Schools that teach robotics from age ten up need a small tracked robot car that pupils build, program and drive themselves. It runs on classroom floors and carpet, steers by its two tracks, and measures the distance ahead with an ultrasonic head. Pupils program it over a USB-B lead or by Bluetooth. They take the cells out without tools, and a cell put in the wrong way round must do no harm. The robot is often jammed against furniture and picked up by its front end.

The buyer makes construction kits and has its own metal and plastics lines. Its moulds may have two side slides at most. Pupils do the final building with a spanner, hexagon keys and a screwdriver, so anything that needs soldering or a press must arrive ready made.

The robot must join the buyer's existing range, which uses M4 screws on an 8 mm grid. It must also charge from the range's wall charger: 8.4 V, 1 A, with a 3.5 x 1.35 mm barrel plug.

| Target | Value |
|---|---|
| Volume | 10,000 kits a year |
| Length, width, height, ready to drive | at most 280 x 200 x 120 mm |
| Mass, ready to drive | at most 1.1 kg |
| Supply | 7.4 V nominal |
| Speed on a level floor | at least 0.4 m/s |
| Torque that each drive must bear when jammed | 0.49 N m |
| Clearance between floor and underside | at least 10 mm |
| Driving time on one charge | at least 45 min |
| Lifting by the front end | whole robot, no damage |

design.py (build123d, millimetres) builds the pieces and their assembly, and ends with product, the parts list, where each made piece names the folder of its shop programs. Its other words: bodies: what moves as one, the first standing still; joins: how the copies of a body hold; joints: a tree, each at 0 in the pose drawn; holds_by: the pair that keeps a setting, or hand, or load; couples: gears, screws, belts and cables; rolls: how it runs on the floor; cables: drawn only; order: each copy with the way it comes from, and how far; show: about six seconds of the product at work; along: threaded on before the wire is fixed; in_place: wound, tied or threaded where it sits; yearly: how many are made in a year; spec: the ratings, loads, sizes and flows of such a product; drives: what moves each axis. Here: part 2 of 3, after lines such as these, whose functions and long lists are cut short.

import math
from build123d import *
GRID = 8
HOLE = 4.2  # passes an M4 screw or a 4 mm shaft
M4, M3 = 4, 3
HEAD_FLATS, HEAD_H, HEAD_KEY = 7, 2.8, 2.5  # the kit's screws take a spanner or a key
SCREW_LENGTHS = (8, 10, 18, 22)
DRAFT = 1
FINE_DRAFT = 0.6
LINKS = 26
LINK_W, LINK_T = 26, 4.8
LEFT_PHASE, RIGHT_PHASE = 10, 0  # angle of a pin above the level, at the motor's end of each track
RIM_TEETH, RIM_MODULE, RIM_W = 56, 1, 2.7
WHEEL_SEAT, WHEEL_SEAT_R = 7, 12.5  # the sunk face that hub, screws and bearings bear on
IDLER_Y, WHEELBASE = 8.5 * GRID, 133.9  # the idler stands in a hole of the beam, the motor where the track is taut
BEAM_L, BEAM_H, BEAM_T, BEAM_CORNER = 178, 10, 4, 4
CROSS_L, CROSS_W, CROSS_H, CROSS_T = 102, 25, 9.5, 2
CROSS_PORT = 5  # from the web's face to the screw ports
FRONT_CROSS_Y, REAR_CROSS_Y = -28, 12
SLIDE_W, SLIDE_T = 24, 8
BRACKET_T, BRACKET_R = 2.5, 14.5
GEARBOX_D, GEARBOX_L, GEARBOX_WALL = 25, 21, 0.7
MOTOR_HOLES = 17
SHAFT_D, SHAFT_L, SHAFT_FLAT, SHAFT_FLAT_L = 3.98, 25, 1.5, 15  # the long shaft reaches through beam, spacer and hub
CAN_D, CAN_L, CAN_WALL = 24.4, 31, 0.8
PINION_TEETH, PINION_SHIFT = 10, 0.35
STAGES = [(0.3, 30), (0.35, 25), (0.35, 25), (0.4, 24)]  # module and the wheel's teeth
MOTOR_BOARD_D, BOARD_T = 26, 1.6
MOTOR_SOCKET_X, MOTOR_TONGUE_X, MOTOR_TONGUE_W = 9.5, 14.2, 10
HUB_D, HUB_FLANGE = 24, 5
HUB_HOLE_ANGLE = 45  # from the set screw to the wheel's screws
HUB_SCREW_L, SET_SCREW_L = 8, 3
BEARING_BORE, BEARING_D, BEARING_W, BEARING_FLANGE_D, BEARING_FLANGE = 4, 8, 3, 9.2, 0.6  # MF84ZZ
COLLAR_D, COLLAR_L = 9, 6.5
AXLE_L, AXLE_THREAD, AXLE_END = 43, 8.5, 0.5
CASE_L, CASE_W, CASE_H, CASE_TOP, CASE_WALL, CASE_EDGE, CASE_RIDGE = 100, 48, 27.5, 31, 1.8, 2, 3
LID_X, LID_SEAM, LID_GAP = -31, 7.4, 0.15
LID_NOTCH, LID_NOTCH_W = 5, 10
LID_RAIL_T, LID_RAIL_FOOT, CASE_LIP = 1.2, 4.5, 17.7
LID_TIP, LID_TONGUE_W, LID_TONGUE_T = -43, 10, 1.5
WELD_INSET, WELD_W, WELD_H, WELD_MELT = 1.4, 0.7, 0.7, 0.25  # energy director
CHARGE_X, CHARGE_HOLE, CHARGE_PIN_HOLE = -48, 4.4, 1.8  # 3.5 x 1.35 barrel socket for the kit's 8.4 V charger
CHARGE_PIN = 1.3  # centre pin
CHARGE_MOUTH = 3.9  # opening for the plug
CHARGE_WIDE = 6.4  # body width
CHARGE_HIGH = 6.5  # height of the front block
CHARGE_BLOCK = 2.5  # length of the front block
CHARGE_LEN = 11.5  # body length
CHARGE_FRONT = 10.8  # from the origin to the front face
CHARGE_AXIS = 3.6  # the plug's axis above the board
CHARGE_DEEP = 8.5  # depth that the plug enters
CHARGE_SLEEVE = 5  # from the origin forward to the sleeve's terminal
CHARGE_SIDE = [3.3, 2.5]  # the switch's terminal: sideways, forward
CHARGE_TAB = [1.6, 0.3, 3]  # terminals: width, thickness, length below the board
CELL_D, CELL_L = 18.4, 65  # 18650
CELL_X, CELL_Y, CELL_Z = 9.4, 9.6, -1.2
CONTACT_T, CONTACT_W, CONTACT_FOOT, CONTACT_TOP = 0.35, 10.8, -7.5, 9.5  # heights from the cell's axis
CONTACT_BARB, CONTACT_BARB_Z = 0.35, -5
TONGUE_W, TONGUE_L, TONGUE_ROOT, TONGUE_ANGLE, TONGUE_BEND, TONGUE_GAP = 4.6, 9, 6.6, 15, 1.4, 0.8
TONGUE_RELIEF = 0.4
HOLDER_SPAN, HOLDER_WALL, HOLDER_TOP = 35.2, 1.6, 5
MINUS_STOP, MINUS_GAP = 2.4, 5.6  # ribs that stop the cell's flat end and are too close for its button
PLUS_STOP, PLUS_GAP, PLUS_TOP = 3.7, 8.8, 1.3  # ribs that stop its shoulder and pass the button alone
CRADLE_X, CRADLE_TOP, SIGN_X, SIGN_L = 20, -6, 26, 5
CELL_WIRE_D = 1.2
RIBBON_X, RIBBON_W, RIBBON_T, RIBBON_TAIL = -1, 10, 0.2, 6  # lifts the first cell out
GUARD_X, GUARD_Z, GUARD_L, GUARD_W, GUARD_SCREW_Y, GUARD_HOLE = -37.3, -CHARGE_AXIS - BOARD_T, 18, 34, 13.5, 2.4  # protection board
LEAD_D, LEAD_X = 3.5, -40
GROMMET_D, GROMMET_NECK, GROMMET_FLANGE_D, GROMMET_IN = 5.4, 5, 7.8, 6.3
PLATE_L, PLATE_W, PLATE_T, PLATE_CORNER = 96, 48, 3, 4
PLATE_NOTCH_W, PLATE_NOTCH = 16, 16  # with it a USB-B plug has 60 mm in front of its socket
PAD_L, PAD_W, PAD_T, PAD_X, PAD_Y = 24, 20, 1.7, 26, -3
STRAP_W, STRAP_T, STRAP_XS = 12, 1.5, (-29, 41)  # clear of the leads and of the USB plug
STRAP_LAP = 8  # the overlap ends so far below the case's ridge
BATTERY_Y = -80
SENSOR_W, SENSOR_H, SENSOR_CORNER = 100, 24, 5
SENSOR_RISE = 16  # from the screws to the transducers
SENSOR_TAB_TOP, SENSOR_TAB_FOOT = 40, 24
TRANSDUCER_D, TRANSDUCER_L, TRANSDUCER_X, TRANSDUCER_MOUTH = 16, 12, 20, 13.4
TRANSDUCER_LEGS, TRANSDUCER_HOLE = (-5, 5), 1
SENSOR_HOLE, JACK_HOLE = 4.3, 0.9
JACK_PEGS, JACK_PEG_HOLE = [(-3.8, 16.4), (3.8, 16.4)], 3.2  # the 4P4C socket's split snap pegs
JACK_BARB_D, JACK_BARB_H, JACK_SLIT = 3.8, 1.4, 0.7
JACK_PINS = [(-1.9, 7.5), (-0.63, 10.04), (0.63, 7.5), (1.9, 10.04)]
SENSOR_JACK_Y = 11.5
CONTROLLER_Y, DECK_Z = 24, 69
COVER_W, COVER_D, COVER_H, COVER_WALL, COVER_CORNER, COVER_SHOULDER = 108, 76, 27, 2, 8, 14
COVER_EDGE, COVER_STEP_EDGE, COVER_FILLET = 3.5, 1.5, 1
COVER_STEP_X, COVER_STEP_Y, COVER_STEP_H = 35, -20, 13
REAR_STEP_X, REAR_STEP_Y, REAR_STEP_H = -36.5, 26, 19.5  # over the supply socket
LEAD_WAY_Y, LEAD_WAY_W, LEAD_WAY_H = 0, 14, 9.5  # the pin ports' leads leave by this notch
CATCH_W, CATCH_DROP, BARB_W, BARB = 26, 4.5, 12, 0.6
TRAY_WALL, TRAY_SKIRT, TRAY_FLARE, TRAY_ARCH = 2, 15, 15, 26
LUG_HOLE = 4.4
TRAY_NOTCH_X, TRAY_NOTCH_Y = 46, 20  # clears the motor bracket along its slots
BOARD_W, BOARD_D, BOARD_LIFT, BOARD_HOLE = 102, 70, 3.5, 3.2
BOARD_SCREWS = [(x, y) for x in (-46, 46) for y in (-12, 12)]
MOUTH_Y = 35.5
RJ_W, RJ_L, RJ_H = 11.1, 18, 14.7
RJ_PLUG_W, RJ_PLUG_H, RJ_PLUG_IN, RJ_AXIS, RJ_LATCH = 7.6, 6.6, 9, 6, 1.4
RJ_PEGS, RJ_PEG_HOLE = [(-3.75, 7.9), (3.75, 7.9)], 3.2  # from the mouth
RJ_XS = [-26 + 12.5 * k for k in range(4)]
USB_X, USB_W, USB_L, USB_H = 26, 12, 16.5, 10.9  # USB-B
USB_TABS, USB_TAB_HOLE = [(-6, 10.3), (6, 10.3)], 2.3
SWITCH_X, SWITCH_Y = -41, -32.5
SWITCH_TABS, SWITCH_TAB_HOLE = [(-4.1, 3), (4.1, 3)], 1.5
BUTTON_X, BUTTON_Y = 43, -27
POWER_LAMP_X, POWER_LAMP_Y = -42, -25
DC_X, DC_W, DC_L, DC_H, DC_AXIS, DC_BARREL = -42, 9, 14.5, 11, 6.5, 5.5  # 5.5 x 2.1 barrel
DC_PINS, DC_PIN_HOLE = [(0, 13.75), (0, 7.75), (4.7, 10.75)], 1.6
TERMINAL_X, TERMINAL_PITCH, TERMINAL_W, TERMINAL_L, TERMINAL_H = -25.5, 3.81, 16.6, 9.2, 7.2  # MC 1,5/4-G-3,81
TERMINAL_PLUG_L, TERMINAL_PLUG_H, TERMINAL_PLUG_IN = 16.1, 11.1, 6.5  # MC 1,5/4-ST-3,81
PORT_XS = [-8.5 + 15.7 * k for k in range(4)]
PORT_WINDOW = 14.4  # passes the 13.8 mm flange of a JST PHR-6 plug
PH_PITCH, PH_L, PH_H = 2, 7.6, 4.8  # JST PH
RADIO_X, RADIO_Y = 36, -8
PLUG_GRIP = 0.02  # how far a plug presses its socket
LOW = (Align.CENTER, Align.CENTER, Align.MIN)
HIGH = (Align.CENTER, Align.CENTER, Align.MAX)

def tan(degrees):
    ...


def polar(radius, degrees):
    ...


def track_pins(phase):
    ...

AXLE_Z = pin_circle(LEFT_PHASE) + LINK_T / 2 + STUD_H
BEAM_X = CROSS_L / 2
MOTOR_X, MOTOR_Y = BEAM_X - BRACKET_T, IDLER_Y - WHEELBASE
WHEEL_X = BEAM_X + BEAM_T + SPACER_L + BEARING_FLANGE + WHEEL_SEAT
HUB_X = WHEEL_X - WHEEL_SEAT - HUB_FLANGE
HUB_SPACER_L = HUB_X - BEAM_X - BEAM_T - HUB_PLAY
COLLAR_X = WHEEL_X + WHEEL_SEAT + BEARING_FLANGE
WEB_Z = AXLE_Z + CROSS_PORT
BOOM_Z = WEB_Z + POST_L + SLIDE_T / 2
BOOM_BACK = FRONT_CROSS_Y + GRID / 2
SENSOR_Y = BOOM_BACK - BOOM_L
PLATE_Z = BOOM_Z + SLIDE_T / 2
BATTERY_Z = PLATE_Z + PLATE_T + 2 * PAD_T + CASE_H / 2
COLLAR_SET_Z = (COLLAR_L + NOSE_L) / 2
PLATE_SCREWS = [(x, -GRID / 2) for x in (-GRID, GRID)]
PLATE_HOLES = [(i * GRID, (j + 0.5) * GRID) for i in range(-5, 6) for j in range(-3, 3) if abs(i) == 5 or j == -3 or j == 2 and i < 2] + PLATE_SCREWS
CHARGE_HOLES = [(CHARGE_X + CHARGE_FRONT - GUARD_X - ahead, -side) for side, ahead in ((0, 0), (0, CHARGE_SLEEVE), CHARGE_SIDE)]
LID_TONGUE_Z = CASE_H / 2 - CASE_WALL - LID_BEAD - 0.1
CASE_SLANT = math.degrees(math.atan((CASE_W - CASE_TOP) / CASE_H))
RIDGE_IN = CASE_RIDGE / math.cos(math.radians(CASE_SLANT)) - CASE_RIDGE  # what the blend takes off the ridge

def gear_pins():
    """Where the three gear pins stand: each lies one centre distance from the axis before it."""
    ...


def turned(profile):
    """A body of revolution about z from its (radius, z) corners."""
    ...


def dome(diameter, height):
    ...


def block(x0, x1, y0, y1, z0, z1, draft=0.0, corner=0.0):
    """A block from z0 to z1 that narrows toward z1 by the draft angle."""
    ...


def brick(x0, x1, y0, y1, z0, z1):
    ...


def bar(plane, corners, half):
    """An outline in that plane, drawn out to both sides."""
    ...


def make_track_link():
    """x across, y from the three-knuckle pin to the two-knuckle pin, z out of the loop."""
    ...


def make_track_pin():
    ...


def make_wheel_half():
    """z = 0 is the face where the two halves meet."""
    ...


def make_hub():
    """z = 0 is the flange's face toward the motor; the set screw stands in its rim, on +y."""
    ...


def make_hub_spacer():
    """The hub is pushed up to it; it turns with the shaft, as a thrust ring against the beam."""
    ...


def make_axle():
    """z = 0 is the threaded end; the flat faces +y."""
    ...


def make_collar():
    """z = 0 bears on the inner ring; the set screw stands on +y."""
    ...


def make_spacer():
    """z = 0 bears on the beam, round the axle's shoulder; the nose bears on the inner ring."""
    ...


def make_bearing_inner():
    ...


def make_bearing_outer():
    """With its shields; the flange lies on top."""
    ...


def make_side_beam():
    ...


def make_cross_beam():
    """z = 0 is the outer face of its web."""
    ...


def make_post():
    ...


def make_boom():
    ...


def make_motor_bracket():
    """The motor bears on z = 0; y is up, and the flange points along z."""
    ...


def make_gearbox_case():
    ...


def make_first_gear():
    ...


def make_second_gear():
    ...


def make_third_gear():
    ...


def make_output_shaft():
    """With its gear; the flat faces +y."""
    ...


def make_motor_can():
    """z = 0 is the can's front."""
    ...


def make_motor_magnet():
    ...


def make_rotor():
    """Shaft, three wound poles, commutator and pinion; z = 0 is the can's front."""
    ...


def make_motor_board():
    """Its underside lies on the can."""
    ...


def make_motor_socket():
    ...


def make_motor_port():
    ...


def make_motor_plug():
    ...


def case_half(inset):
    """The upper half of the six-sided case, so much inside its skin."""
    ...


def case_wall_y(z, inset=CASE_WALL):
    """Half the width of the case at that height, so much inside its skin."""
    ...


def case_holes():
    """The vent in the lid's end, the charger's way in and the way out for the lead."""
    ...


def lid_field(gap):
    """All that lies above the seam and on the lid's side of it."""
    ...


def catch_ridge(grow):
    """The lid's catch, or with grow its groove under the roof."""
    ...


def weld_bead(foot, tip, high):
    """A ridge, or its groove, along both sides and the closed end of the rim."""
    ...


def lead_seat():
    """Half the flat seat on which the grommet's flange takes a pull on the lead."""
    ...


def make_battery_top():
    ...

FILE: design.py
def make_battery_lid():
    roof, end = CASE_H / 2 - CASE_WALL, CASE_L / 2
    outer, inner = CASE_WALL + LID_GAP, CASE_WALL + LID_GAP + LID_RAIL_T
    over = LID_SEAM + LID_GAP
    with BuildPart() as lid:
        add(case_half(0))
        add(case_half(CASE_WALL), mode=Mode.SUBTRACT)
        add(lid_field(LID_GAP), mode=Mode.INTERSECT)
        with BuildPart(mode=Mode.PRIVATE) as wall:  # the end wall reaches down to the base
            add(case_half(0))
            add(case_half(CASE_WALL), mode=Mode.SUBTRACT)
            add(bar(Plane.YZ.offset(end), [(side * case_wall_y(z, outer), z) for side, z in ((-1, LID_GAP), (1, LID_GAP), (1, over + 1), (-1, over + 1))], 2 * CASE_WALL), mode=Mode.INTERSECT)
        add(wall.part)
        start = LID_X + 2 * LID_NOTCH
        for side in (-1, 1):  # dovetail rails and ribs over the cells
            rail = [(case_wall_y(LID_RAIL_FOOT, inner), LID_RAIL_FOOT), (case_wall_y(LID_RAIL_FOOT, outer), LID_RAIL_FOOT), (case_wall_y(over, outer), over),
                    (case_wall_y(over, CASE_WALL / 2), over), (case_wall_y(roof + 0.2, inner / 2), roof + 0.2), (case_wall_y(over + 1.5, inner) - 0.1, roof + 0.2), (case_wall_y(over + 1.5, inner), over + 1.5)]
            add(bar(Plane.YZ.offset((start + end - 1) / 2), [(side * y, z) for y, z in rail], (end - 1 - start) / 2))
            add(block(-12, 34, side * (CELL_Y - 0.6), side * (CELL_Y + 0.6), roof, CELL_Z + CELL_D / 2 + 0.6, DRAFT))
        root, under = LID_X + LID_NOTCH + 0.1, LID_TONGUE_Z - LID_TONGUE_T
        add(bar(Plane.XZ, [(LID_TIP, under), (root + 2, under), (start + 1.3, roof), (root, roof), (root, LID_TONGUE_Z), (LID_TIP, LID_TONGUE_Z)], LID_TONGUE_W / 2))
        add(catch_ridge(0))
        with BuildSketch(Plane.XY.offset(CASE_H / 2)):  # arrow and grip
            Polygon((-24, -3.5), (-18, 0), (-24, 3.5), align=None)
            with Locations((-15.5, 0), (-12.5, 0), (-9.5, 0)):
                Rectangle(1.2, 12)
        extrude(amount=-0.4, mode=Mode.SUBTRACT)
        add(case_holes(), mode=Mode.SUBTRACT)
    return lid.part


def contact_holder(plus):
    """A slotted holder for the contact whose back is x = 0, facing +x. A cell fits between a plus and a minus holder one way round only."""
    floor, foot, half = CASE_WALL - CASE_H / 2 - 0.5, CELL_Z + CONTACT_FOOT, CONTACT_W / 2 + 0.1
    lean = (CELL_Z - floor) * tan(FINE_DRAFT)
    stop, gap, top = (PLUS_STOP, PLUS_GAP, PLUS_TOP) if plus else (MINUS_STOP, MINUS_GAP, HOLDER_TOP)
    with BuildPart() as holder:
        add(block(-HOLDER_WALL, HOLDER_WALL, -half - HOLDER_WALL, half + HOLDER_WALL, floor, HOLDER_TOP, FINE_DRAFT))
        for side in (-1, 1):
            add(block(0, stop + lean, side * (gap / 2 - 0.3), side * (gap / 2 + 1.3), floor, top, FINE_DRAFT))
        if plus:
            add(bar(Plane.XZ, [(MINUS_STOP, top), (MINUS_STOP + 2, top - 2), (MINUS_STOP + 2, top)], CONTACT_W), mode=Mode.SUBTRACT)  # lead-in
        add(block(0, CONTACT_T, -half, half, foot, HOLDER_TOP, -FINE_DRAFT), mode=Mode.SUBTRACT)
        add(block(CONTACT_T / 2, stop + 1, 0.2 - gap / 2, gap / 2 - 0.2, foot, HOLDER_TOP, -FINE_DRAFT), mode=Mode.SUBTRACT)
    return holder.part


def make_battery_base():
    floor, end = CASE_WALL - CASE_H / 2, CASE_WALL - CASE_L / 2
    with BuildPart() as base:
        add(mirror(case_half(0), Plane.XY, mode=Mode.PRIVATE))
        add(mirror(case_half(CASE_WALL), Plane.XY, mode=Mode.PRIVATE), mode=Mode.SUBTRACT)
        with BuildPart(mode=Mode.PRIVATE) as fittings:
            for row in (-1, 1):
                for side in (-1, 1):
                    with Locations(Location((CELL_X + side * HOLDER_SPAN, row * CELL_Y, 0), (0, 0, 90 + 90 * side))):
                        add(contact_holder(side == row))
                    with Locations((CELL_X + side * SIGN_X, row * CELL_Y, floor)), PolarLocations(0, 2 if side == row else 1, 90, 180):  # polarity signs
                        Box(SIGN_L, 1, 0.8)
                for x in (CELL_X - CRADLE_X, CELL_X + CRADLE_X):  # cradles, with a slot between them that holds the middle wire on the floor
                    add(block(x - 0.65, x + 0.65, row * CELL_WIRE_D / 2, row * CASE_W / 2, floor - 0.5, CRADLE_TOP, FINE_DRAFT))
            with Locations((CELL_X, -CELL_Y, CELL_Z), (CELL_X, CELL_Y, CELL_Z)):
                Cylinder(CELL_D / 2 + 0.02, CELL_L - 10, rotation=(0, 90, 0), mode=Mode.SUBTRACT)
            for x in (-28, 10, 40):  # lugs that locate the top
                for side in (-1, 1):
                    add(block(x - 3, x + 3, side * (case_wall_y(1) - 1.2), side * case_wall_y(1.1), -4.5, 1, FINE_DRAFT))
            add(block(end + 0.1, end + 1.3, -12, -6, -1.5, 1))
            add(block(end - 0.3, end + 1.5, -12.3, -5.7, floor - 0.5, 0, FINE_DRAFT))
            with Locations((GUARD_X, -GUARD_SCREW_Y, floor - 0.5), (GUARD_X, GUARD_SCREW_Y, floor - 0.5)):
                Cone(2.4, 2.3, GUARD_Z - floor + 0.5, align=LOW)
            with BuildPart(mode=Mode.PRIVATE) as bounds:
                add(mirror(case_half(CASE_WALL - 0.2), Plane.XY, mode=Mode.PRIVATE))
                add(brick(-CASE_L, CASE_L, -CASE_W, CASE_W, 0, CASE_H))
            add(bounds.part, mode=Mode.INTERSECT)
        add(fittings.part)
        add(mirror(lead_seat(), Plane.XY, mode=Mode.PRIVATE))
        add(weld_bead(WELD_W, 0.1, WELD_H))
        with Locations((GUARD_X, -GUARD_SCREW_Y, floor), (GUARD_X, GUARD_SCREW_Y, floor)):
            Cylinder(0.85, GUARD_Z - floor, align=LOW, mode=Mode.SUBTRACT)
        add(case_holes(), mode=Mode.SUBTRACT)
    return base.part


def contact_outline():
    w, barb = CONTACT_W / 2, CONTACT_BARB
    side = [(w - 1, CONTACT_FOOT), (w, CONTACT_FOOT + 1), (w + barb, CONTACT_BARB_Z), (w, CONTACT_BARB_Z + 0.5), (w, CONTACT_TOP - 1), (w - 1, CONTACT_TOP)]
    return side + [(-x, y) for x, y in side[::-1]]


def tongue_flat():
    return math.radians(TONGUE_ANGLE) * (TONGUE_BEND + CONTACT_T / 2) + TONGUE_L


def make_cell_contact():
    """Its back is z = 0, the cell's axis is z, and y is up; a lanced tongue presses on the cell."""
    gap = TONGUE_W / 2 + TONGUE_GAP
    with BuildPart() as contact:
        with BuildSketch():
            Polygon(*contact_outline(), align=None)
            with Locations((0, TONGUE_ROOT + TONGUE_RELIEF)):
                Rectangle(2 * gap, TONGUE_RELIEF + tongue_flat() + TONGUE_GAP, align=(Align.CENTER, Align.MAX), mode=Mode.SUBTRACT)
            with Locations((0, TONGUE_ROOT)):
                Rectangle(TONGUE_W, TONGUE_RELIEF, align=(Align.CENTER, Align.MIN))
        extrude(amount=CONTACT_T)
        centre, way = Vector(TONGUE_ROOT, CONTACT_T + TONGUE_BEND), Vector(polar(TONGUE_L, 180 - TONGUE_ANGLE))
        with BuildSketch(Plane.YZ):
            with BuildLine():
                ends = []
                for radius in (TONGUE_BEND, TONGUE_BEND + CONTACT_T):
                    arc = [centre + Vector(polar(radius, -90 - part * TONGUE_ANGLE)) for part in (0, 0.5, 1)]
                    ThreePointArc(*arc)
                    Line(arc[2], arc[2] + way)
                    ends.append((arc[0], arc[2] + way))
                for a, b in zip(*ends):
                    Line(a, b)
            make_face()
        extrude(amount=TONGUE_W / 2, both=True)
    return contact.part


def make_cell():
    r = CELL_D / 2
    return turned([(0, 0), (r - 0.4, 0), (r, 0.5), (r, CELL_L - 1.7), (r - 0.4, CELL_L - 1.2), (3.3, CELL_L - 1.2), (3.3, CELL_L), (0, CELL_L)])


def make_protection_board():
    with BuildPart() as board:
        with BuildSketch():
            RectangleRounded(GUARD_L, GUARD_W, 1)
            with Locations((0, -GUARD_SCREW_Y), (0, GUARD_SCREW_Y)):
                Circle(GUARD_HOLE / 2, mode=Mode.SUBTRACT)
            with Locations(*CHARGE_HOLES):
                Circle(CHARGE_PIN_HOLE / 2, mode=Mode.SUBTRACT)
        extrude(amount=BOARD_T)
    return board.part


def make_charge_body():
    back = CHARGE_LEN - CHARGE_FRONT
    with BuildPart() as body:
        with Locations((0, CHARGE_BLOCK / 2 - CHARGE_FRONT, CHARGE_HIGH / 2)):
            Box(CHARGE_WIDE, CHARGE_BLOCK, CHARGE_HIGH)
        with Locations((0, back, CHARGE_AXIS / 2)):
            Box(CHARGE_WIDE, CHARGE_LEN - 1, CHARGE_AXIS, align=(Align.CENTER, Align.MAX, Align.CENTER))
        with Locations(Location((0, back, CHARGE_AXIS), (90, 0, 0))):
            Cylinder(0.9 * (CHARGE_HIGH - CHARGE_AXIS), CHARGE_LEN - 1, align=(Align.CENTER, Align.CENTER, Align.MIN))  # round back
        with Locations(Location((0, -CHARGE_FRONT, CHARGE_AXIS), (90, 0, 0))):
            Cylinder(CHARGE_MOUTH / 2, CHARGE_DEEP, align=(Align.CENTER, Align.CENTER, Align.MAX), mode=Mode.SUBTRACT)
        side, ahead = CHARGE_SIDE
        with Locations((side, -ahead, 0)):
            Box(2 * CHARGE_TAB[1], CHARGE_TAB[0], 2 * CHARGE_TAB[2], mode=Mode.SUBTRACT)  # room for the switch's terminal
    return body.part


def make_charge_metal():
    wide, thick, long = CHARGE_TAB
    side, ahead = CHARGE_SIDE
    with BuildPart() as metal:
        with Locations(Location((0, CHARGE_DEEP - CHARGE_FRONT, CHARGE_AXIS), (90, 0, 0))):
            Cylinder(CHARGE_PIN / 2, CHARGE_DEEP - 1, align=(Align.CENTER, Align.CENTER, Align.MIN))
            fillet(metal.edges().group_by(Axis.Y)[0], 0.3 * CHARGE_PIN)
        with Locations((0, 0, -long / 2), (0, -CHARGE_SLEEVE, -long / 2)):
            Box(wide, thick, long)
        with Locations((side, -ahead, 0)):
            Box(thick, wide, 2 * long)
    return metal.part


def make_ribbon():
    """Glued to the base's sloping wall, it runs under the cell on +y, up between the cells and over its top."""
    wall = (case_wall_y(CELL_Z) - CELL_Y) * math.cos(math.radians(CASE_SLANT))
    radius = (wall + CELL_D / 2 + RIBBON_T) / 2
    with BuildPart() as ribbon:
        with BuildSketch(Plane.YZ):
            with Locations(Location((CELL_Y, CELL_Z), -CASE_SLANT) * Pos(wall - radius, 0)):
                Circle(radius)
                Circle(radius - RIBBON_T, mode=Mode.SUBTRACT)
                Rectangle(radius, radius, align=(Align.MIN, Align.MIN), mode=Mode.SUBTRACT)
            with Locations(Location((CELL_Y, CELL_Z), -CASE_SLANT) * Pos(wall, 0)):
                Rectangle(RIBBON_T, RIBBON_TAIL, align=(Align.MAX, Align.MIN))
        extrude(amount=RIBBON_W / 2, both=True)
    return ribbon.part


def make_grommet():
    """Moulded on the lead; z = 0 is the ridge of the case."""
    bore, neck, flange = LEAD_D / 2, GROMMET_D / 2, GROMMET_FLANGE_D / 2
    return turned([(bore, -GROMMET_IN), (flange, -GROMMET_IN), (flange, -GROMMET_NECK), (neck, -GROMMET_NECK), (neck, -RIDGE_IN), (3.4, -RIDGE_IN), (3.4, 1.2), (2.4, 4), (bore, 4)])


def make_battery_plate():
    with BuildPart() as plate:
        with BuildSketch():
            RectangleRounded(PLATE_L, PLATE_W, PLATE_CORNER)
            with Locations(*PLATE_HOLES):
                Circle(HOLE / 2, mode=Mode.SUBTRACT)
            with Locations((USB_X, PLATE_W / 2)):
                RectangleRounded(PLATE_NOTCH_W, 2 * PLATE_NOTCH, PLATE_CORNER, mode=Mode.SUBTRACT)
        extrude(amount=PLATE_T)
    return plate.part


def make_tape():
    with BuildPart() as tape:
        Box(PAD_L, PAD_W, PAD_T, align=LOW)
    return tape.part


def strap_outline(grow):
    """Round battery and plate, so much outside them."""
    side, top = CASE_W / 2 + grow, CASE_H / 2 + grow
    corners = [(side, PLATE_Z - BATTERY_Z - grow), (side, (case_wall_y(0, -grow) - side) / tan(CASE_SLANT)), (case_wall_y(top, -grow), top)]
    return corners + [(-y, z) for y, z in corners[::-1]]


def make_battery_strap():
    """Closed round battery and plate; its ends overlap from the middle of the lid down the front."""
    with BuildPart() as strap:
        with BuildSketch(Plane.YZ):
            Polygon(*strap_outline(2 * STRAP_T), align=None)
            with Locations((0, -STRAP_LAP)):
                Rectangle(CASE_W, CASE_W, align=(Align.MAX, Align.MIN), mode=Mode.INTERSECT)
            Polygon(*strap_outline(STRAP_T), align=None)
            Polygon(*strap_outline(0), align=None, mode=Mode.SUBTRACT)
        extrude(amount=STRAP_W / 2, both=True)
    return strap.part


# ---------------------------------------------------------------- ultrasonic head: y up from the screws, parts on top, which faces the rear

def sensor_outline():
    low, high = SENSOR_RISE - SENSOR_H / 2, SENSOR_RISE + SENSOR_H / 2
    side = [(SENSOR_TAB_FOOT / 2, -GRID / 2), (SENSOR_TAB_TOP / 2 - 1.5, low), (SENSOR_W / 2, low), (SENSOR_W / 2, high)]
    with BuildSketch() as outline:
        Polygon(*side, *[(-x, y) for x, y in side[::-1]], align=None)
        fillet(outline.vertices(), SENSOR_CORNER)
    return outline.sketch


def make_sensor_board():
    with BuildPart() as board:
        extrude(sensor_outline(), amount=BOARD_T)
        with Locations((-GRID, 0), (0, 0), (GRID, 0)):
            Hole(SENSOR_HOLE / 2)
        with Locations(*JACK_PINS):
            Hole(JACK_HOLE / 2)
        with Locations(*JACK_PEGS):
            Hole(JACK_PEG_HOLE / 2)
        with Locations(*[(x + step, SENSOR_RISE) for x in (-TRANSDUCER_X, TRANSDUCER_X) for step in TRANSDUCER_LEGS]):
            Hole(TRANSDUCER_HOLE / 2)
    return board.part


def make_transducer():
    r, mouth = TRANSDUCER_D / 2, TRANSDUCER_MOUTH / 2
    with BuildPart() as can:
        add(turned([(0, 0), (r, 0), (r, TRANSDUCER_L), (mouth, TRANSDUCER_L), (mouth, TRANSDUCER_L - 0.4), (r - 0.5, TRANSDUCER_L - 0.4), (r - 0.5, 3), (0.8, 3), (0.8, 7),
                    (3.8, 9.4), (3.5, 9.5), (0, 7.6)]))
        fillet(can.edges().filter_by(GeomType.CIRCLE).group_by(Axis.Z)[-1].sort_by(SortBy.RADIUS)[-1], 0.5)
        with Locations(*[(x, 0) for x in TRANSDUCER_LEGS]):
            Cylinder(0.4, BOARD_T + 1.2, align=HIGH)
    return can.part


def make_transducer_mesh():
    with BuildPart() as mesh:
        with BuildSketch(Plane.XY.offset(TRANSDUCER_L - 0.4)):
            Circle(TRANSDUCER_D / 2 - 0.5)
            with Locations(*[(x, y) for x in range(-6, 7) for y in range(-6, 7) if math.hypot(x, y) < TRANSDUCER_MOUTH / 2 - 0.3]):
                Rectangle(0.6, 0.6, mode=Mode.SUBTRACT)
        extrude(amount=-0.25)
    return mesh.part


def rj_mouth():
    """The room for a 4P4C plug and its latch: it enters along +y at y = 0, the latch on top."""
    with BuildPart() as mouth:
        add(brick(-RJ_PLUG_W / 2, RJ_PLUG_W / 2, 0, RJ_PLUG_IN, -RJ_PLUG_H / 2, RJ_PLUG_H / 2))
        add(brick(-2.6, 2.6, 0, RJ_PLUG_IN, 0, RJ_PLUG_H / 2 + 1.3))
        add(brick(-2.6, 2.6, RJ_LATCH - 0.1, RJ_PLUG_IN, 0, RJ_PLUG_H / 2 + 2.2))
        add(brick(-1.7, 1.7, 0, RJ_PLUG_IN, 0, RJ_PLUG_H / 2 + 3))
    return mouth.part


def make_rj_socket():
    with BuildPart() as socket:
        add(brick(-RJ_W / 2, RJ_W / 2, 0, RJ_L, 0, RJ_H))
        with Locations((0, 0, RJ_AXIS)):
            add(rj_mouth(), mode=Mode.SUBTRACT)
        with Locations(*RJ_PEGS):
            Cylinder(RJ_PEG_HOLE / 2 - 0.1, 3, align=HIGH)
    return socket.part


def make_sensor_socket():
    """Top entry; its four pins and two snap pegs pass through the board."""
    with BuildPart() as socket:
        add(brick(-RJ_W / 2, RJ_W / 2, SENSOR_JACK_Y - 5.5, SENSOR_JACK_Y + 8, 0, RJ_H - 2))
        with Locations(Location((0, SENSOR_JACK_Y, RJ_H - 2), (-90, 0, 0))):
            add(rj_mouth(), mode=Mode.SUBTRACT)
        with Locations(*JACK_PINS):
            Cylinder(0.3, BOARD_T + 1.2, align=HIGH)
        with Locations(*JACK_PEGS):
            Cylinder(JACK_PEG_HOLE / 2 - 0.05, BOARD_T, align=HIGH)
            with Locations(Location((0, 0, -BOARD_T), (180, 0, 0))):
                add(dome(JACK_BARB_D, JACK_BARB_H))
            Box(JACK_BARB_D + 1, JACK_SLIT, BOARD_T + JACK_BARB_H + 1, align=HIGH, mode=Mode.SUBTRACT)
    return socket.part


def make_rj_plug():
    with BuildPart() as plug:
        add(brick(-RJ_PLUG_W / 2, RJ_PLUG_W / 2, -4, RJ_PLUG_IN, -RJ_PLUG_H / 2, RJ_PLUG_H / 2))
        top = RJ_PLUG_H / 2
        add(bar(Plane.YZ, [(RJ_PLUG_IN - 0.5, top), (RJ_PLUG_IN - 0.5, top + 0.7), (-4, top + 2.8), (-4, top + 2.1), (RJ_PLUG_IN - 3, top)], 1.6))
        add(bar(Plane.YZ, [(RJ_PLUG_IN - 0.5, top), (RJ_PLUG_IN - 0.5, top + 0.7), (RJ_LATCH, top + 1.9), (RJ_LATCH, top + 1), (RJ_PLUG_IN - 3, top)], 2.4))  # shoulders of the latch
    return plug.part


# ---------------------------------------------------------------- controller: z = 0 is the tray's deck

def cover_steps(inset):
    """What the three low corners take off the cover, so much inside its skin."""
    corners = [(side * (COVER_STEP_X - inset), side * COVER_W, -COVER_D, COVER_STEP_Y + inset, COVER_STEP_H - inset) for side in (-1, 1)]
    corners.append((-COVER_W, REAR_STEP_X + inset, REAR_STEP_Y - inset, COVER_D, REAR_STEP_H - inset))
    with BuildPart() as steps:
        for corner in corners:
            add(block(*corner, 2 * COVER_H, -3))
        fillet(steps.edges(), COVER_FILLET + inset)
    return steps.part


def cover_body(inset):
    """The cover's form, so much inside its skin: round shoulders, sloping front and back, and three low corners."""
    w, d, h = COVER_W / 2 - inset, COVER_D / 2 - inset, COVER_H - inset
    with BuildPart() as body:
        add(block(-w, w, -d, d, 0, COVER_H, DRAFT, COVER_CORNER - inset))
        with BuildSketch(Plane.XZ):
            with Locations((0, h)):
                RectangleRounded(2 * w + 0.4, 3 * COVER_H, COVER_SHOULDER - inset, align=(Align.CENTER, Align.MAX))
        extrude(amount=COVER_D, both=True, mode=Mode.INTERSECT)
        ease = inset / 4
        add(bar(Plane.YZ, [(-d, -1), (d, -1), (d, h - 8 + ease), (d - 20 + ease, h), (10 - d - ease, h), (-d, h - 4 + ease)], COVER_W), mode=Mode.INTERSECT)
        fillet([e for e in body.edges() if e.bounding_box().min.Z > 1], COVER_EDGE - inset)
        add(cover_steps(inset), mode=Mode.SUBTRACT)
        fillet(body.edges(Select.NEW), COVER_FILLET if inset else COVER_STEP_EDGE)
    return body.part


def cover_vents():
    """Openings that are drawn from above."""
    top = BOARD_LIFT + BOARD_T + RJ_H
    with BuildPart() as vents:
        for side in (-1, 1):
            for k in range(9):
                y = COVER_STEP_Y + 6 + 4.4 * k
                add(block(side * 42, side * 49.5, y - 0.7, y + 0.7, 15, COVER_H + 1, -DRAFT))
        for k in range(8):
            with Locations(Location((-29.5 + 8.4 * k, 25, 0), (0, 0, -25))):
                add(block(-0.9, 0.9, -6.5, 6.5, 19, COVER_H + 1, -DRAFT))
        with Locations((0, -3, top)), GridLocations(GRID, GRID, 4, 2):
            Cylinder(2.4, COVER_H, align=LOW)
        with Locations((BUTTON_X, BUTTON_Y, COVER_STEP_H - 3), (POWER_LAMP_X, POWER_LAMP_Y, COVER_STEP_H - 3)):
            Cylinder(2.3, 4, align=LOW)
        for x in RJ_XS:
            add(block(x - 5, x + 5, -COVER_D, -25, top - 1, COVER_H + 1, -DRAFT))
    return vents.part


def cover_windows(side):
    """Openings in the front (-1) or back (1) wall."""
    floor = BOARD_LIFT + BOARD_T
    if side < 0:
        spans = [(x, 10, 0.8, RJ_H) for x in RJ_XS] + [(USB_X, USB_W + 0.4, 0, USB_H + 0.4), (SWITCH_X, 9, -floor, 4.6)]
    else:
        spans = [(DC_X, DC_W + 0.6, 1, DC_H + 0.6), (TERMINAL_X, TERMINAL_W + 0.2, 0, TERMINAL_PLUG_H + 0.8)] + [(x, PORT_WINDOW, 0, PH_H + 0.6) for x in PORT_XS]
    with BuildPart() as windows:
        for x, width, low, high in spans:
            add(brick(x - width / 2, x + width / 2, side * (MOUTH_Y - 1), side * COVER_D, floor + low, floor + high))
        add(brick(-BARB_W / 2 - 0.2, BARB_W / 2 + 0.2, side * (COVER_D / 2 - 1), side * COVER_D, -TRAY_WALL - 0.1, 0))
    return windows.part


def lead_way():
    """Open to the rim, so that the cover goes on over the leads."""
    return block(-COVER_W / 2 - 3, 3 - COVER_W / 2, LEAD_WAY_Y - LEAD_WAY_W / 2, LEAD_WAY_Y + LEAD_WAY_W / 2, 0, LEAD_WAY_H, 3)


def make_cover():
    d = COVER_D / 2
    with BuildPart() as cover:
        add(cover_body(0))
        add(cover_body(COVER_WALL), mode=Mode.SUBTRACT)
        add(block(-30, 30, -21, 14, COVER_H - 0.5, COVER_H + 1, 0, 6), mode=Mode.SUBTRACT)  # sunk panel
        for side in (-1, 1):  # catches
            catch = [(d - 1, 0), (d - 1, 3.6), (d, 3.6), (d + 1.8, 1.8), (d + 1.8, -CATCH_DROP), (d + 0.9, -CATCH_DROP), (d + 0.25, 1 - CATCH_DROP), (d + 0.2, 0)]
            add(bar(Plane.YZ, [(side * y, z) for y, z in catch], CATCH_W / 2))
            add(cover_windows(side), mode=Mode.SUBTRACT)
        add(cover_vents(), mode=Mode.SUBTRACT)
        add(lead_way(), mode=Mode.SUBTRACT)
    return cover.part


def tray_body(inset):
    """The flared skirt, so much inside its skin, down to below the lugs."""
    deep = DECK_Z - WEB_Z
    seat = DECK_Z - WEB_Z - CROSS_H
    with BuildPart() as body:
        for z in (inset, deep + 2):
            with BuildSketch(Plane.XY.offset(-z)):
                RectangleRounded(CROSS_L + 2 * (TRAY_WALL - inset + (z - seat) * tan(FINE_DRAFT)) + 0.1, COVER_D - 1.6 + 2 * (z * tan(TRAY_FLARE) - inset), COVER_CORNER - 1 - inset)
        loft(ruled=True)
    return body.part


def tray_reliefs():
    """What is cut from the skirt, from below: all but the lugs, the arches between the feet, and the rear corners."""
    lug, deep = REAR_CROSS_Y - CONTROLLER_Y, DECK_Z - WEB_Z - 0.4
    with BuildPart() as reliefs:
        add(bar(Plane.YZ, [(-COVER_D, -TRAY_SKIRT), (lug - 17, -TRAY_SKIRT), (lug - 13, -deep), (lug + 13, -deep), (lug + 17, -TRAY_SKIRT), (COVER_D, -TRAY_SKIRT),
                           (COVER_D, -2 * deep), (-COVER_D, -2 * deep)], COVER_W))
        add(bar(Plane.XZ, [(-TRAY_ARCH, -TRAY_WALL), (TRAY_ARCH, -TRAY_WALL), (TRAY_ARCH + 6, -TRAY_SKIRT), (-TRAY_ARCH - 6, -TRAY_SKIRT)], COVER_D))
        for side in (-1, 1):
            add(block(side * (TRAY_NOTCH_X - 1), side * COVER_W, TRAY_NOTCH_Y - 1, COVER_D, -TRAY_SKIRT, -TRAY_WALL, 5), mode=Mode.ADD)
    return reliefs.part


def tray_lug_holes():
    with BuildPart() as holes:
        with Locations(*[(x, REAR_CROSS_Y - CONTROLLER_Y + y, WEB_Z + CROSS_PORT - DECK_Z) for x in (-BEAM_X - 2, BEAM_X + 2) for y in (-GRID, GRID)]):
            Cylinder(LUG_HOLE / 2, 5, rotation=(0, 90, 0))
    return holes.part


def make_tray():
    w, d = COVER_W / 2 - COVER_WALL - 0.2, COVER_D / 2 - COVER_WALL - 0.2
    seat, lug = WEB_Z + CROSS_H - DECK_Z, REAR_CROSS_Y - CONTROLLER_Y
    with BuildPart() as tray:
        add(tray_body(0))
        add(tray_body(TRAY_WALL), mode=Mode.SUBTRACT)
        add(tray_reliefs(), mode=Mode.SUBTRACT)
        add(tray_lug_holes(), mode=Mode.SUBTRACT)
        with BuildPart(mode=Mode.PRIVATE) as lip:  # carries the board and locates the cover
            add(block(-w, w, -d, d, 0, BOARD_LIFT, DRAFT, COVER_CORNER - COVER_WALL))
            add(block(1.5 - w, w - 1.5, 1.5 - d, d - 1.5, 0, BOARD_LIFT, -DRAFT, COVER_CORNER - COVER_WALL - 1.5), mode=Mode.SUBTRACT)
        add(lip.part)
        for side in (-1, 1):
            for y in (lug - (CROSS_W - CROSS_T) / 2, lug + (CROSS_W - CROSS_T) / 2):  # ribs that stand on the cross beam's legs
                add(block(side * (BEAM_X - 2.5), side * (BEAM_X + 1), y - 0.75, y + 0.75, -TRAY_WALL, seat, FINE_DRAFT))
            edge, tip = COVER_D / 2 - 1.5, COVER_D / 2 + 0.2 + BARB
            add(bar(Plane.YZ, [(side * y, z) for y, z in ((edge, 0), (edge + 0.8, 0), (tip, 0.5 - TRAY_WALL), (tip, -TRAY_WALL), (edge, -TRAY_WALL))], BARB_W / 2))
        with Locations(*BOARD_SCREWS):
            Cone(3, 2.9, BOARD_LIFT, align=LOW)
            Cone(2.9, 3, TRAY_WALL + 2.5, align=HIGH)
            Cylinder(1.15, 20, mode=Mode.SUBTRACT)
    return tray.part


def make_controller_board():
    with BuildPart() as board:
        with BuildSketch():
            RectangleRounded(BOARD_W, BOARD_D, 5.5)
            with Locations(*BOARD_SCREWS):
                Circle(BOARD_HOLE / 2, mode=Mode.SUBTRACT)
            for stations, side, legs, hole in ((RJ_XS, 1, RJ_PEGS, RJ_PEG_HOLE), ([USB_X], 1, USB_TABS, USB_TAB_HOLE),
                                               ([SWITCH_X], 1, SWITCH_TABS, SWITCH_TAB_HOLE), ([DC_X], -1, DC_PINS, DC_PIN_HOLE)):
                with Locations(*[(at + side * x, side * (y - MOUTH_Y)) for at in stations for x, y in legs]):
                    Circle(hole / 2, mode=Mode.SUBTRACT)
        extrude(amount=BOARD_T)
    return board.part


def make_usb_socket():
    with BuildPart() as socket:
        add(brick(-USB_W / 2, USB_W / 2, 0, USB_L, 0, USB_H))
        add(bar(Plane.XZ, [(-4.2, 1.6), (4.2, 1.6), (4.2, 7.8), (2.8, 9.4), (-2.8, 9.4), (-4.2, 7.8)], 9), mode=Mode.SUBTRACT)
        add(brick(-2.8, 2.8, 0.6, 9, 3.9, 7.1))
        with Locations(*[(math.copysign(USB_W / 2 - 0.2, x), y) for x, y in USB_TABS]):
            Box(0.4, 1.6, 3, align=HIGH)
    return socket.part


def make_dc_socket():
    with BuildPart() as socket:
        add(brick(-DC_W / 2, DC_W / 2, 0, 3.5, 0, DC_H))
        add(brick(-DC_W / 2, DC_W / 2, 0, DC_L, 0, DC_AXIS))
        with Locations(Location((0, 0, DC_AXIS), (-90, 0, 0))):
            Cylinder(4.1, DC_L, align=LOW)
            add(turned([(1, 1), (0, 1), (0, 0), (DC_BARREL / 2, 0), (DC_BARREL / 2, 9.5), (1, 9.5)]), mode=Mode.SUBTRACT)
        with Locations(*[(x, y, 1) for x, y in DC_PINS]):
            Cylinder(0.5, 4, align=HIGH)
    return socket.part

def make_dc_plug():
    """Angled; the barrel runs along +z from z = -3, and the lead leaves along +x."""
    with BuildPart() as plug:
        add(turned([(0, -16), (3.5, -16), (4.5, -15), (4.5, -3), (DC_BARREL / 2, -3), (DC_BARREL / 2, 9.5), (1 - PLUG_GRIP, 9.5), (1 - PLUG_GRIP, 1), (0, 1)]))
        with Locations(Location((0, 0, -11.5), (0, 90, 0))):
            add(turned([(0, 0), (3.8, 0), (3.8, 7), (3, 7), (2.4, 15), (0, 15)]))
    return plug.part


def terminal_poles():
    return [(k - 1.5) * TERMINAL_PITCH for k in range(4)]


def make_terminal_socket():
    with BuildPart() as socket:
        add(brick(-TERMINAL_W / 2, TERMINAL_W / 2, 0, TERMINAL_L, 0, TERMINAL_H))
        add(brick(0.7 - TERMINAL_W / 2, TERMINAL_W / 2 - 0.7, 0, TERMINAL_PLUG_IN, 0.8, TERMINAL_H - 0.8), mode=Mode.SUBTRACT)
    return socket.part


def make_terminal_plug():
    half, neck, end, top = 2 * TERMINAL_PITCH - 0.02, -0.6, TERMINAL_PLUG_IN - TERMINAL_PLUG_L, TERMINAL_PLUG_H + 0.3
    with BuildPart() as plug:
        add(brick(-half, half, neck, TERMINAL_PLUG_IN, 0.8 - PLUG_GRIP, TERMINAL_H - 0.8 + PLUG_GRIP))
        add(bar(Plane.YZ, [(neck, 0.3), (neck, top), (end + 2.5, top), (end, 8), (end, 0.3)], half))
        with Locations(*[(x, end + 5, top) for x in terminal_poles()]):
            Cylinder(1.4, 1.5, align=HIGH, mode=Mode.SUBTRACT)
        for x in terminal_poles():
            add(brick(x - 1.3, x + 1.3, end, end + 5, 2.6, 5.4), mode=Mode.SUBTRACT)
    return plug.part


def make_switch_body():
    with BuildPart() as body:
        add(brick(-4.3, 4.3, -2.2, 2.2, 0, 4.7))
        add(brick(-2.05, 2.05, -2.2, 0, 1.3, 3.4), mode=Mode.SUBTRACT)
        add(brick(-3.55, 3.55, -1.6, 0, 1.3, 3.4), mode=Mode.SUBTRACT)
        with Locations(*[(x, 0) for x, _ in SWITCH_TABS]):
            Box(0.4, 1, 3, align=HIGH)
    return body.part


def make_switch_lever():
    """Drawn on."""
    with BuildPart() as lever:
        add(brick(0, 2, -7, -0.05, 1.35, 3.35))
        add(brick(-1.5, 3.5, -1.55, -0.05, 1.35, 3.35))
    return lever.part


def make_radio_socket():
    with BuildPart() as socket:
        Box(10.2, 2.54, 8.5, align=LOW)
        with Locations((0, 0, 8.5)), GridLocations(2.54, 1, 4, 1):
            Box(0.64 - 2 * PLUG_GRIP, 0.64, 6, align=HIGH, mode=Mode.SUBTRACT)
    return socket.part


def make_radio():
    with BuildPart() as radio:
        with GridLocations(2.54, 1, 4, 1):
            Box(0.64, 0.64, 6, align=HIGH)
        Box(10.2, 2.54, 2.5, align=LOW)
        add(brick(-7, 7, -2, 24, 2.5, 3.7))
        add(brick(-5.5, 5.5, 3, 17, 3.7, 5.4))
    return radio.part


# ---------------------------------------------------------------- standard parts

def hex_socket(across, deep):
    with BuildPart() as socket:
        with BuildSketch():
            RegularPolygon(across / 2, 6, major_radius=False)
        extrude(amount=-deep)
    return socket.part


def hexagon(height, underside):
    """An M4 head or nut, its corners turned off on top and so far on the underside."""
    flats, corner = HEAD_FLATS / 2 - 0.1, HEAD_FLATS / 2 + 0.6
    with BuildPart() as body:
        with BuildSketch():
            RegularPolygon(HEAD_FLATS / 2, 6, major_radius=False)
        extrude(amount=height)
        add(turned([(0, 0), (flats, 0), (corner, underside), (corner, height - 0.45), (flats, height), (0, height)]), mode=Mode.INTERSECT)
    return body.part


def make_kit_screw(length):
    """ISO 4017 M4, with a socket in its head."""
    with BuildPart() as screw:
        add(hexagon(HEAD_H, 0.2))
        add(turned([(0, 0), (0, -length), (1.55, -length), (M4 / 2, 0.48 - length), (M4 / 2, 0)]))
        with Locations((0, 0, HEAD_H)):
            add(hex_socket(HEAD_KEY, 1.6), mode=Mode.SUBTRACT)
    return screw.part


def make_motor_screw():
    """ISO 10642 M3 x 6."""
    with BuildPart() as screw:
        add(turned([(0, 0), (0, -6), (1.2, -6), (1.5, -5.7), (1.5, -1.86), (3.36, 0)]))
        add(hex_socket(2, 1.3), mode=Mode.SUBTRACT)
    return screw.part


def make_set_screw(length):
    """ISO 4026 M3."""
    with BuildPart() as screw:
        add(turned([(0, 0), (0, -length), (1.15, -length), (1.5, 0.36 - length), (1.5, 0)]))
        add(hex_socket(1.5, 1.2), mode=Mode.SUBTRACT)
    return screw.part


def make_tapping_screw(d, length):
    head, high = 0.95 * d, 0.83 * d
    with BuildPart() as screw:
        add(turned([(0, -length), (0.1 * d, -length), (d / 2, 0.8 * d - length), (d / 2, 0), (head, 0), (head, 0.58 * high), (0.65 * head, high), (0, high)]))
        with Locations((0, 0, high)), PolarLocations(0, 2, angular_range=180):
            Box(d, 0.2 * d, high, mode=Mode.SUBTRACT)
    return screw.part


def make_lock_nut():
    """ISO 10511 M4, with its nylon ring."""
    with BuildPart() as nut:
        add(hexagon(3.2, 0.45))
        add(turned([(0, 3.2), (3.3, 3.2), (3.3, 4.4), (2.8, 5), (0, 5)]))
        Cylinder(M4 / 2, 5, align=LOW, mode=Mode.SUBTRACT)
    return nut.part


# ---------------------------------------------------------------- places

SIDES = [Location(), Rot(0, 0, 180)]  # the robot's left side, on +x, and the same turned half round
SIGNS = (1, -1)
PHASES = (LEFT_PHASE, RIGHT_PHASE)
PINS = [track_pins(phase) for phase in PHASES]
FLIP = Rot(180, 0, 0)
OUTWARD = Rot(0, 90, 0)


def across(side, x, y, z=0):
    """A place on that side whose z points out of the robot, at that height over the axles."""
    return SIDES[side] * Pos(x, y, AXLE_Z + z) * OUTWARD


def wheel_turn(side, y):
    """The least turn that brings a gap of the rims under the tooth of the outermost link."""
    middles = [((a[0] + b[0]) / 2, (a[1] + b[1]) / 2) for a, b in zip(PINS[side], PINS[side][1:])]
    tooth = max(middles, key=lambda middle: middle[0] * y)
    return math.remainder(math.degrees(math.atan2(tooth[0] - y, -tooth[1])) + 180 / RIM_TEETH, 360 / RIM_TEETH)


def link_plane(side, k):
    (y0, z0), (y1, z1) = PINS[side][k], PINS[side][k + 1]
    return SIDES[side] * Plane((WHEEL_X, y1, AXLE_Z + z1), x_dir=(-1, 0, 0), z_dir=(0, z0 - z1, y1 - y0)).location


def gear_ratio(k):
    """Turns of axis k of the gearbox (0 is the rotor) for one of the output."""
    return math.prod(-teeth / PINION_TEETH for _, teeth in STAGES[k:])


def point(place, x=0, y=0, z=0):
    return [round(v, 3) for v in (place * Pos(x, y, z)).position]


def way(place, x=0, y=0, z=1):
    return [round(b - a, 5) for a, b in zip(place.position, (place * Pos(x, y, z)).position)]


BOTH = (0, 1)
TURNS = [wheel_turn(side, MOTOR_Y) + HUB_HOLE_ANGLE for side in BOTH]  # of the output shafts
MOTORS = [across(side, MOTOR_X, MOTOR_Y) for side in BOTH]
CANS = [motor * Pos(0, 0, -GEARBOX_L) for motor in MOTORS]
MOTOR_BOARDS = [can * Pos(0, 0, -CAN_L) * FLIP for can in CANS]
MOTOR_SOCKETS = [board * Pos(MOTOR_SOCKET_X + PH_L / 2, 0, BOARD_T) * Rot(0, 0, 90) for board in MOTOR_BOARDS]
GEARS = [[motor * Pos(*pin) * Rot(0, 0, turn * gear_ratio(k + 1)) for motor, turn in zip(MOTORS, TURNS)] for k, pin in enumerate(gear_pins())]
HUBS = [across(side, HUB_X, MOTOR_Y) * Rot(0, 0, TURNS[side]) for side in BOTH]
DRIVE_WHEELS = [across(side, WHEEL_X, MOTOR_Y) * Rot(0, 0, wheel_turn(side, MOTOR_Y)) for side in BOTH]
IDLERS = [across(side, WHEEL_X, IDLER_Y) * Rot(0, 0, wheel_turn(side, IDLER_Y)) for side in BOTH]
BEARINGS = [idler * turn * Pos(0, 0, WHEEL_SEAT + BEARING_FLANGE - BEARING_W) for idler in IDLERS for turn in (Location(), FLIP)]
COLLARS = [across(side, COLLAR_X, IDLER_Y) * Rot(0, 0, 90) for side in BOTH]
HUB_SCREWS = [hub * Pos(0, SHAFT_FLAT + HUB_SCREW_L, HUB_FLANGE / 2) * Rot(-90, 0, 0) for hub in HUBS]
SET_SCREWS = [collar * Pos(0, SHAFT_FLAT + SET_SCREW_L, COLLAR_SET_Z) * Rot(-90, 0, 0) for collar in COLLARS]
FRAME_SCREWS = [across(side, BEAM_X + BEAM_T, SIGNS[side] * (y + step)) for side in BOTH for y in (FRONT_CROSS_Y, REAR_CROSS_Y) for step in (-GRID, GRID)]
BRACKET_SCREWS = [across(side, BEAM_X + BEAM_T, MOTOR_Y + step) for side in BOTH for step in (-2 * GRID, 2 * GRID)]
TRAY_SCREWS = [across(side, BEAM_X + TRAY_WALL + 0.13, SIGNS[side] * (REAR_CROSS_Y + step), 2 * CROSS_PORT) for side in BOTH for step in (-GRID, GRID)]
BATTERY = Pos(0, BATTERY_Y, BATTERY_Z)
CONTACTS = [BATTERY * Plane((CELL_X + end * HOLDER_SPAN, y, CELL_Z), x_dir=(0, -end, 0), z_dir=(-end, 0, 0)).location for end in (-1, 1) for y in (-CELL_Y, CELL_Y)]
GUARD = BATTERY * Pos(GUARD_X, 0, GUARD_Z)
CHARGE_SOCKET = BATTERY * Pos(CHARGE_X + CHARGE_FRONT, 0, -CHARGE_AXIS) * Rot(0, 0, -90)
GROMMET = BATTERY * Pos(LEAD_X, CASE_W / 2, 0) * Rot(-90, 0, 0)
SENSOR = Plane((0, SENSOR_Y - BOARD_T, BOOM_Z), x_dir=(-1, 0, 0), z_dir=(0, 1, 0)).location
TRANSDUCERS = [SENSOR * Pos(x, SENSOR_RISE) * FLIP for x in (-TRANSDUCER_X, TRANSDUCER_X)]
SENSOR_PLUG = SENSOR * Pos(0, SENSOR_JACK_Y, BOARD_T + RJ_H - 2) * Rot(-90, 0, 0)
DECK = Pos(0, CONTROLLER_Y, DECK_Z)
BOARD_TOP = DECK * Pos(0, 0, BOARD_LIFT + BOARD_T)
SWITCH = BOARD_TOP * Pos(SWITCH_X, SWITCH_Y)


def front_edge(x):
    return BOARD_TOP * Pos(x, -MOUTH_Y)


def back_edge(x):
    return BOARD_TOP * Pos(x, MOUTH_Y) * Rot(0, 0, 180)


PORT_PLUG = front_edge(RJ_XS[0]) * Pos(0, 0, RJ_AXIS)
DC_PLUG = back_edge(DC_X) * Pos(0, 0, DC_AXIS) * Rot(-90, 0, 0) * Rot(0, 0, 135)
TERMINAL = back_edge(TERMINAL_X)

if __name__ == "__main__":
    link, pin, wheel_half, hub, axle, collar, spacer = make_track_link(), make_track_pin(), make_wheel_half(), make_hub(), make_axle(), make_collar(), make_spacer()
    inner_ring, outer_ring, side_beam, cross_beam, bracket = make_bearing_inner(), make_bearing_outer(), make_side_beam(), make_cross_beam(), make_motor_bracket()
    gearbox, first_gear, second_gear, third_gear, output = make_gearbox_case(), make_first_gear(), make_second_gear(), make_third_gear(), make_output_shaft()
    can, magnet, rotor, motor_board, motor_socket, motor_plug = make_motor_can(), make_motor_magnet(), make_rotor(), make_motor_board(), make_motor_socket(), make_motor_plug()
    contact, cell, tape, transducer, mesh = make_cell_contact(), make_cell(), make_tape(), make_transducer(), make_transducer_mesh()
    rj_socket, rj_plug, motor_port = make_rj_socket(), make_rj_plug(), make_motor_port()
    screw = {length: make_kit_screw(length) for length in SCREW_LENGTHS}
    lock_nut, motor_screw, hub_spacer, battery_strap = make_lock_nut(), make_motor_screw(), make_hub_spacer(), make_battery_strap()
    hub_screw, set_screw = make_set_screw(HUB_SCREW_L), make_set_screw(SET_SCREW_L)
    board_screw, small_screw = make_tapping_screw(2.9, 9.5), make_tapping_screw(2.2, 6.5)
    assembly = Compound(children=[
        Pos(0, FRONT_CROSS_Y, WEB_Z) * cross_beam,  # Cross beam-1
        Pos(0, REAR_CROSS_Y, WEB_Z) * cross_beam,  # Cross beam-2
        Pos(0, REAR_CROSS_Y, WEB_Z) * FLIP * cross_beam,  # Cross beam-3
        *[across(side, BEAM_X, 0) * Rot(0, 0, 90) * side_beam for side in BOTH],  # Side beam
        Pos(0, FRONT_CROSS_Y, WEB_Z) * make_post(),  # Post-1
        Pos(0, BOOM_BACK, BOOM_Z) * Rot(90, 0, 0) * make_boom(),  # Boom-1
        *[motor * Rot(0, 0, 90) * bracket for motor in MOTORS],  # Motor bracket
        *[motor * gearbox for motor in MOTORS],  # Gearbox case
        *[place * first_gear for place in GEARS[0]],  # First gear
        *[place * second_gear for place in GEARS[1]],  # Second gear
        *[place * third_gear for place in GEARS[2]],  # Third gear
        *[motor * Rot(0, 0, turn) * output for motor, turn in zip(MOTORS, TURNS)],  # Output shaft
        *[place * can for place in CANS],  # Motor can
        *[place * Rot(0, 0, turn - 65) * magnet for place in CANS for turn in (0, 180)],  # Motor magnet
        *[place * Rot(0, 0, turn * gear_ratio(0)) * rotor for place, turn in zip(CANS, TURNS)],  # Rotor
        *[place * motor_board for place in MOTOR_BOARDS],  # Motor board
        *[place * motor_socket for place in MOTOR_SOCKETS],  # Motor socket
        *[place * motor_plug for place in MOTOR_SOCKETS],  # Motor plug
        *[place * Pos(0, 0, -HUB_SPACER_L) * hub_spacer for place in HUBS],  # Hub spacer
        *[place * hub for place in HUBS],  # Hub
        *[place * turn * wheel_half for place in DRIVE_WHEELS + IDLERS for turn in (Location(), FLIP)],  # Wheel half
        *[place * Pos(0, 0, COLLAR_L - AXLE_L) * axle for place in COLLARS],  # Axle
        *[place * collar for place in COLLARS],  # Collar
        *[across(side, BEAM_X + BEAM_T, IDLER_Y) * spacer for side in BOTH],  # Spacer
        *[place * inner_ring for place in BEARINGS],  # Bearing inner ring
        *[place * outer_ring for place in BEARINGS],  # Bearing outer ring
        *[link_plane(side, k) * link for side in BOTH for k in range(LINKS)],  # Track link
        *[across(side, WHEEL_X + LINK_W / 2, y, z) * pin for side in BOTH for y, z in PINS[side][1:]],  # Track pin
        Pos(0, BATTERY_Y, PLATE_Z) * make_battery_plate(),  # Battery plate-1
        *[Pos(x, BATTERY_Y + PAD_Y, PLATE_Z + PLATE_T) * tape for x in (-PAD_X, PAD_X)],  # Hook tape
        *[Pos(x, BATTERY_Y + PAD_Y, PLATE_Z + PLATE_T + PAD_T) * tape for x in (-PAD_X, PAD_X)],  # Loop tape
        BATTERY * make_battery_base(),  # Battery base-1
        BATTERY * make_battery_top(),  # Battery top-1
        BATTERY * make_battery_lid(),  # Battery lid-1
        *[BATTERY * Pos(x, 0) * battery_strap for x in STRAP_XS],  # Battery strap
        *[place * contact for place in CONTACTS],  # Cell contact
        *[BATTERY * Pos(CELL_X - end * CELL_L / 2, end * CELL_Y, CELL_Z) * Rot(0, 90 * end, 0) * cell for end in (-1, 1)],  # Cell
        BATTERY * Pos(RIBBON_X, 0) * make_ribbon(),  # Pull ribbon-1
        GUARD * make_protection_board(),  # Protection board-1
        CHARGE_SOCKET * make_charge_body(),  # Charge socket body-1
        CHARGE_SOCKET * make_charge_metal(),  # Charge socket metal-1
        GROMMET * make_grommet(),  # Lead grommet-1
        SENSOR * make_sensor_board(),  # Sensor board-1
        *[place * transducer for place in TRANSDUCERS],  # Transducer
        *[place * mesh for place in TRANSDUCERS],  # Transducer mesh
        SENSOR * Pos(0, 0, BOARD_T) * make_sensor_socket(),  # Sensor socket-1
        *[place * rj_plug for place in (SENSOR_PLUG, PORT_PLUG)],  # Modular plug
        DECK * make_tray(),  # Controller tray-1
        DECK * make_cover(),  # Controller cover-1
        DECK * Pos(0, 0, BOARD_LIFT) * make_controller_board(),  # Controller board-1
        *[front_edge(x) * rj_socket for x in RJ_XS],  # Modular socket
        front_edge(USB_X) * make_usb_socket(),  # USB socket-1
        SWITCH * make_switch_body(),  # Switch body-1
        SWITCH * make_switch_lever(),  # Switch lever-1
        back_edge(DC_X) * make_dc_socket(),  # Supply socket-1
        DC_PLUG * make_dc_plug(),  # Supply plug-1
        TERMINAL * make_terminal_socket(),  # Terminal socket-1
        TERMINAL * make_terminal_plug(),  # Terminal plug-1
        *[back_edge(x) * motor_port for x in PORT_XS],  # Motor port
        BOARD_TOP * Pos(RADIO_X, RADIO_Y) * make_radio_socket(),  # Radio socket-1
        BOARD_TOP * Pos(RADIO_X, RADIO_Y, 8.5) * make_radio(),  # Radio-1
        *[place * screw[8] for place in BRACKET_SCREWS + TRAY_SCREWS],  # Screw M4x8
        *[place * screw[10] for place in FRAME_SCREWS],  # Screw M4x10
        *[Pos(x, REAR_CROSS_Y, WEB_Z + CROSS_T) * screw[10] for x in (-3 * GRID, 3 * GRID)],  # Screw M4x10
        *[Pos(x, FRONT_CROSS_Y, WEB_Z - CROSS_T) * FLIP * screw[10] for x in (-GRID, GRID)],  # Screw M4x10
        *[SENSOR * Pos(x, 0) * FLIP * Rot(0, 0, 30) * screw[10] for x in (-GRID, GRID)],  # Screw M4x10
        *[Pos(x, FRONT_CROSS_Y, PLATE_Z) * screw[18] for x in (-GRID, GRID)],  # Screw M4x18
        *[Pos(x, BATTERY_Y + y, PLATE_Z + PLATE_T) * screw[18] for x, y in PLATE_SCREWS],  # Screw M4x18
        *[wheel * Pos(x, 0, WHEEL_SEAT) * screw[22] for wheel in DRIVE_WHEELS for x in (-GRID, GRID)],  # Screw M4x22
        *[across(side, BEAM_X, IDLER_Y) * FLIP * lock_nut for side in BOTH],  # Lock nut
        *[Pos(x, REAR_CROSS_Y, WEB_Z - CROSS_T) * FLIP * lock_nut for x in (-3 * GRID, 3 * GRID)],  # Lock nut
        *[Pos(x, BATTERY_Y + y, PLATE_Z - SLIDE_T) * FLIP * lock_nut for x, y in PLATE_SCREWS],  # Lock nut
        *[motor * Pos(x, 0, BRACKET_T) * motor_screw for motor in MOTORS for x in (-MOTOR_HOLES / 2, MOTOR_HOLES / 2)],  # Motor screw
        *[place * hub_screw for place in HUB_SCREWS],  # Hub screw
        *[place * set_screw for place in SET_SCREWS],  # Set screw
        *[BOARD_TOP * Pos(x, y) * board_screw for x, y in BOARD_SCREWS],  # Board screw
        *[GUARD * Pos(0, y, BOARD_T) * small_screw for y in (-GUARD_SCREW_Y, GUARD_SCREW_Y)],  # Small screw
    ])


# ---------------------------------------------------------------- product

NAMES = ("left", "right")
UP, DOWN, FORE, AFT = [0, 0, 1], [0, 0, -1], [0, -1, 0], [0, 1, 0]
ORANGE, ANODISED = "#ff6a1f plastic", "#d2600e anodised aluminium"
GEAR_MOTOR = "gear motor 25GA-370 with spur gearbox 1:45, 9 V, 188 rpm, 0.18 N m, 0.7 A, shaft 4 x 25"
STALL_TORQUE = 0.49
BEARING = "flanged ball bearing MF84ZZ 4 x 8 x 3"
TRANSDUCER = "ultrasonic transducer 16 mm, 40 kHz"
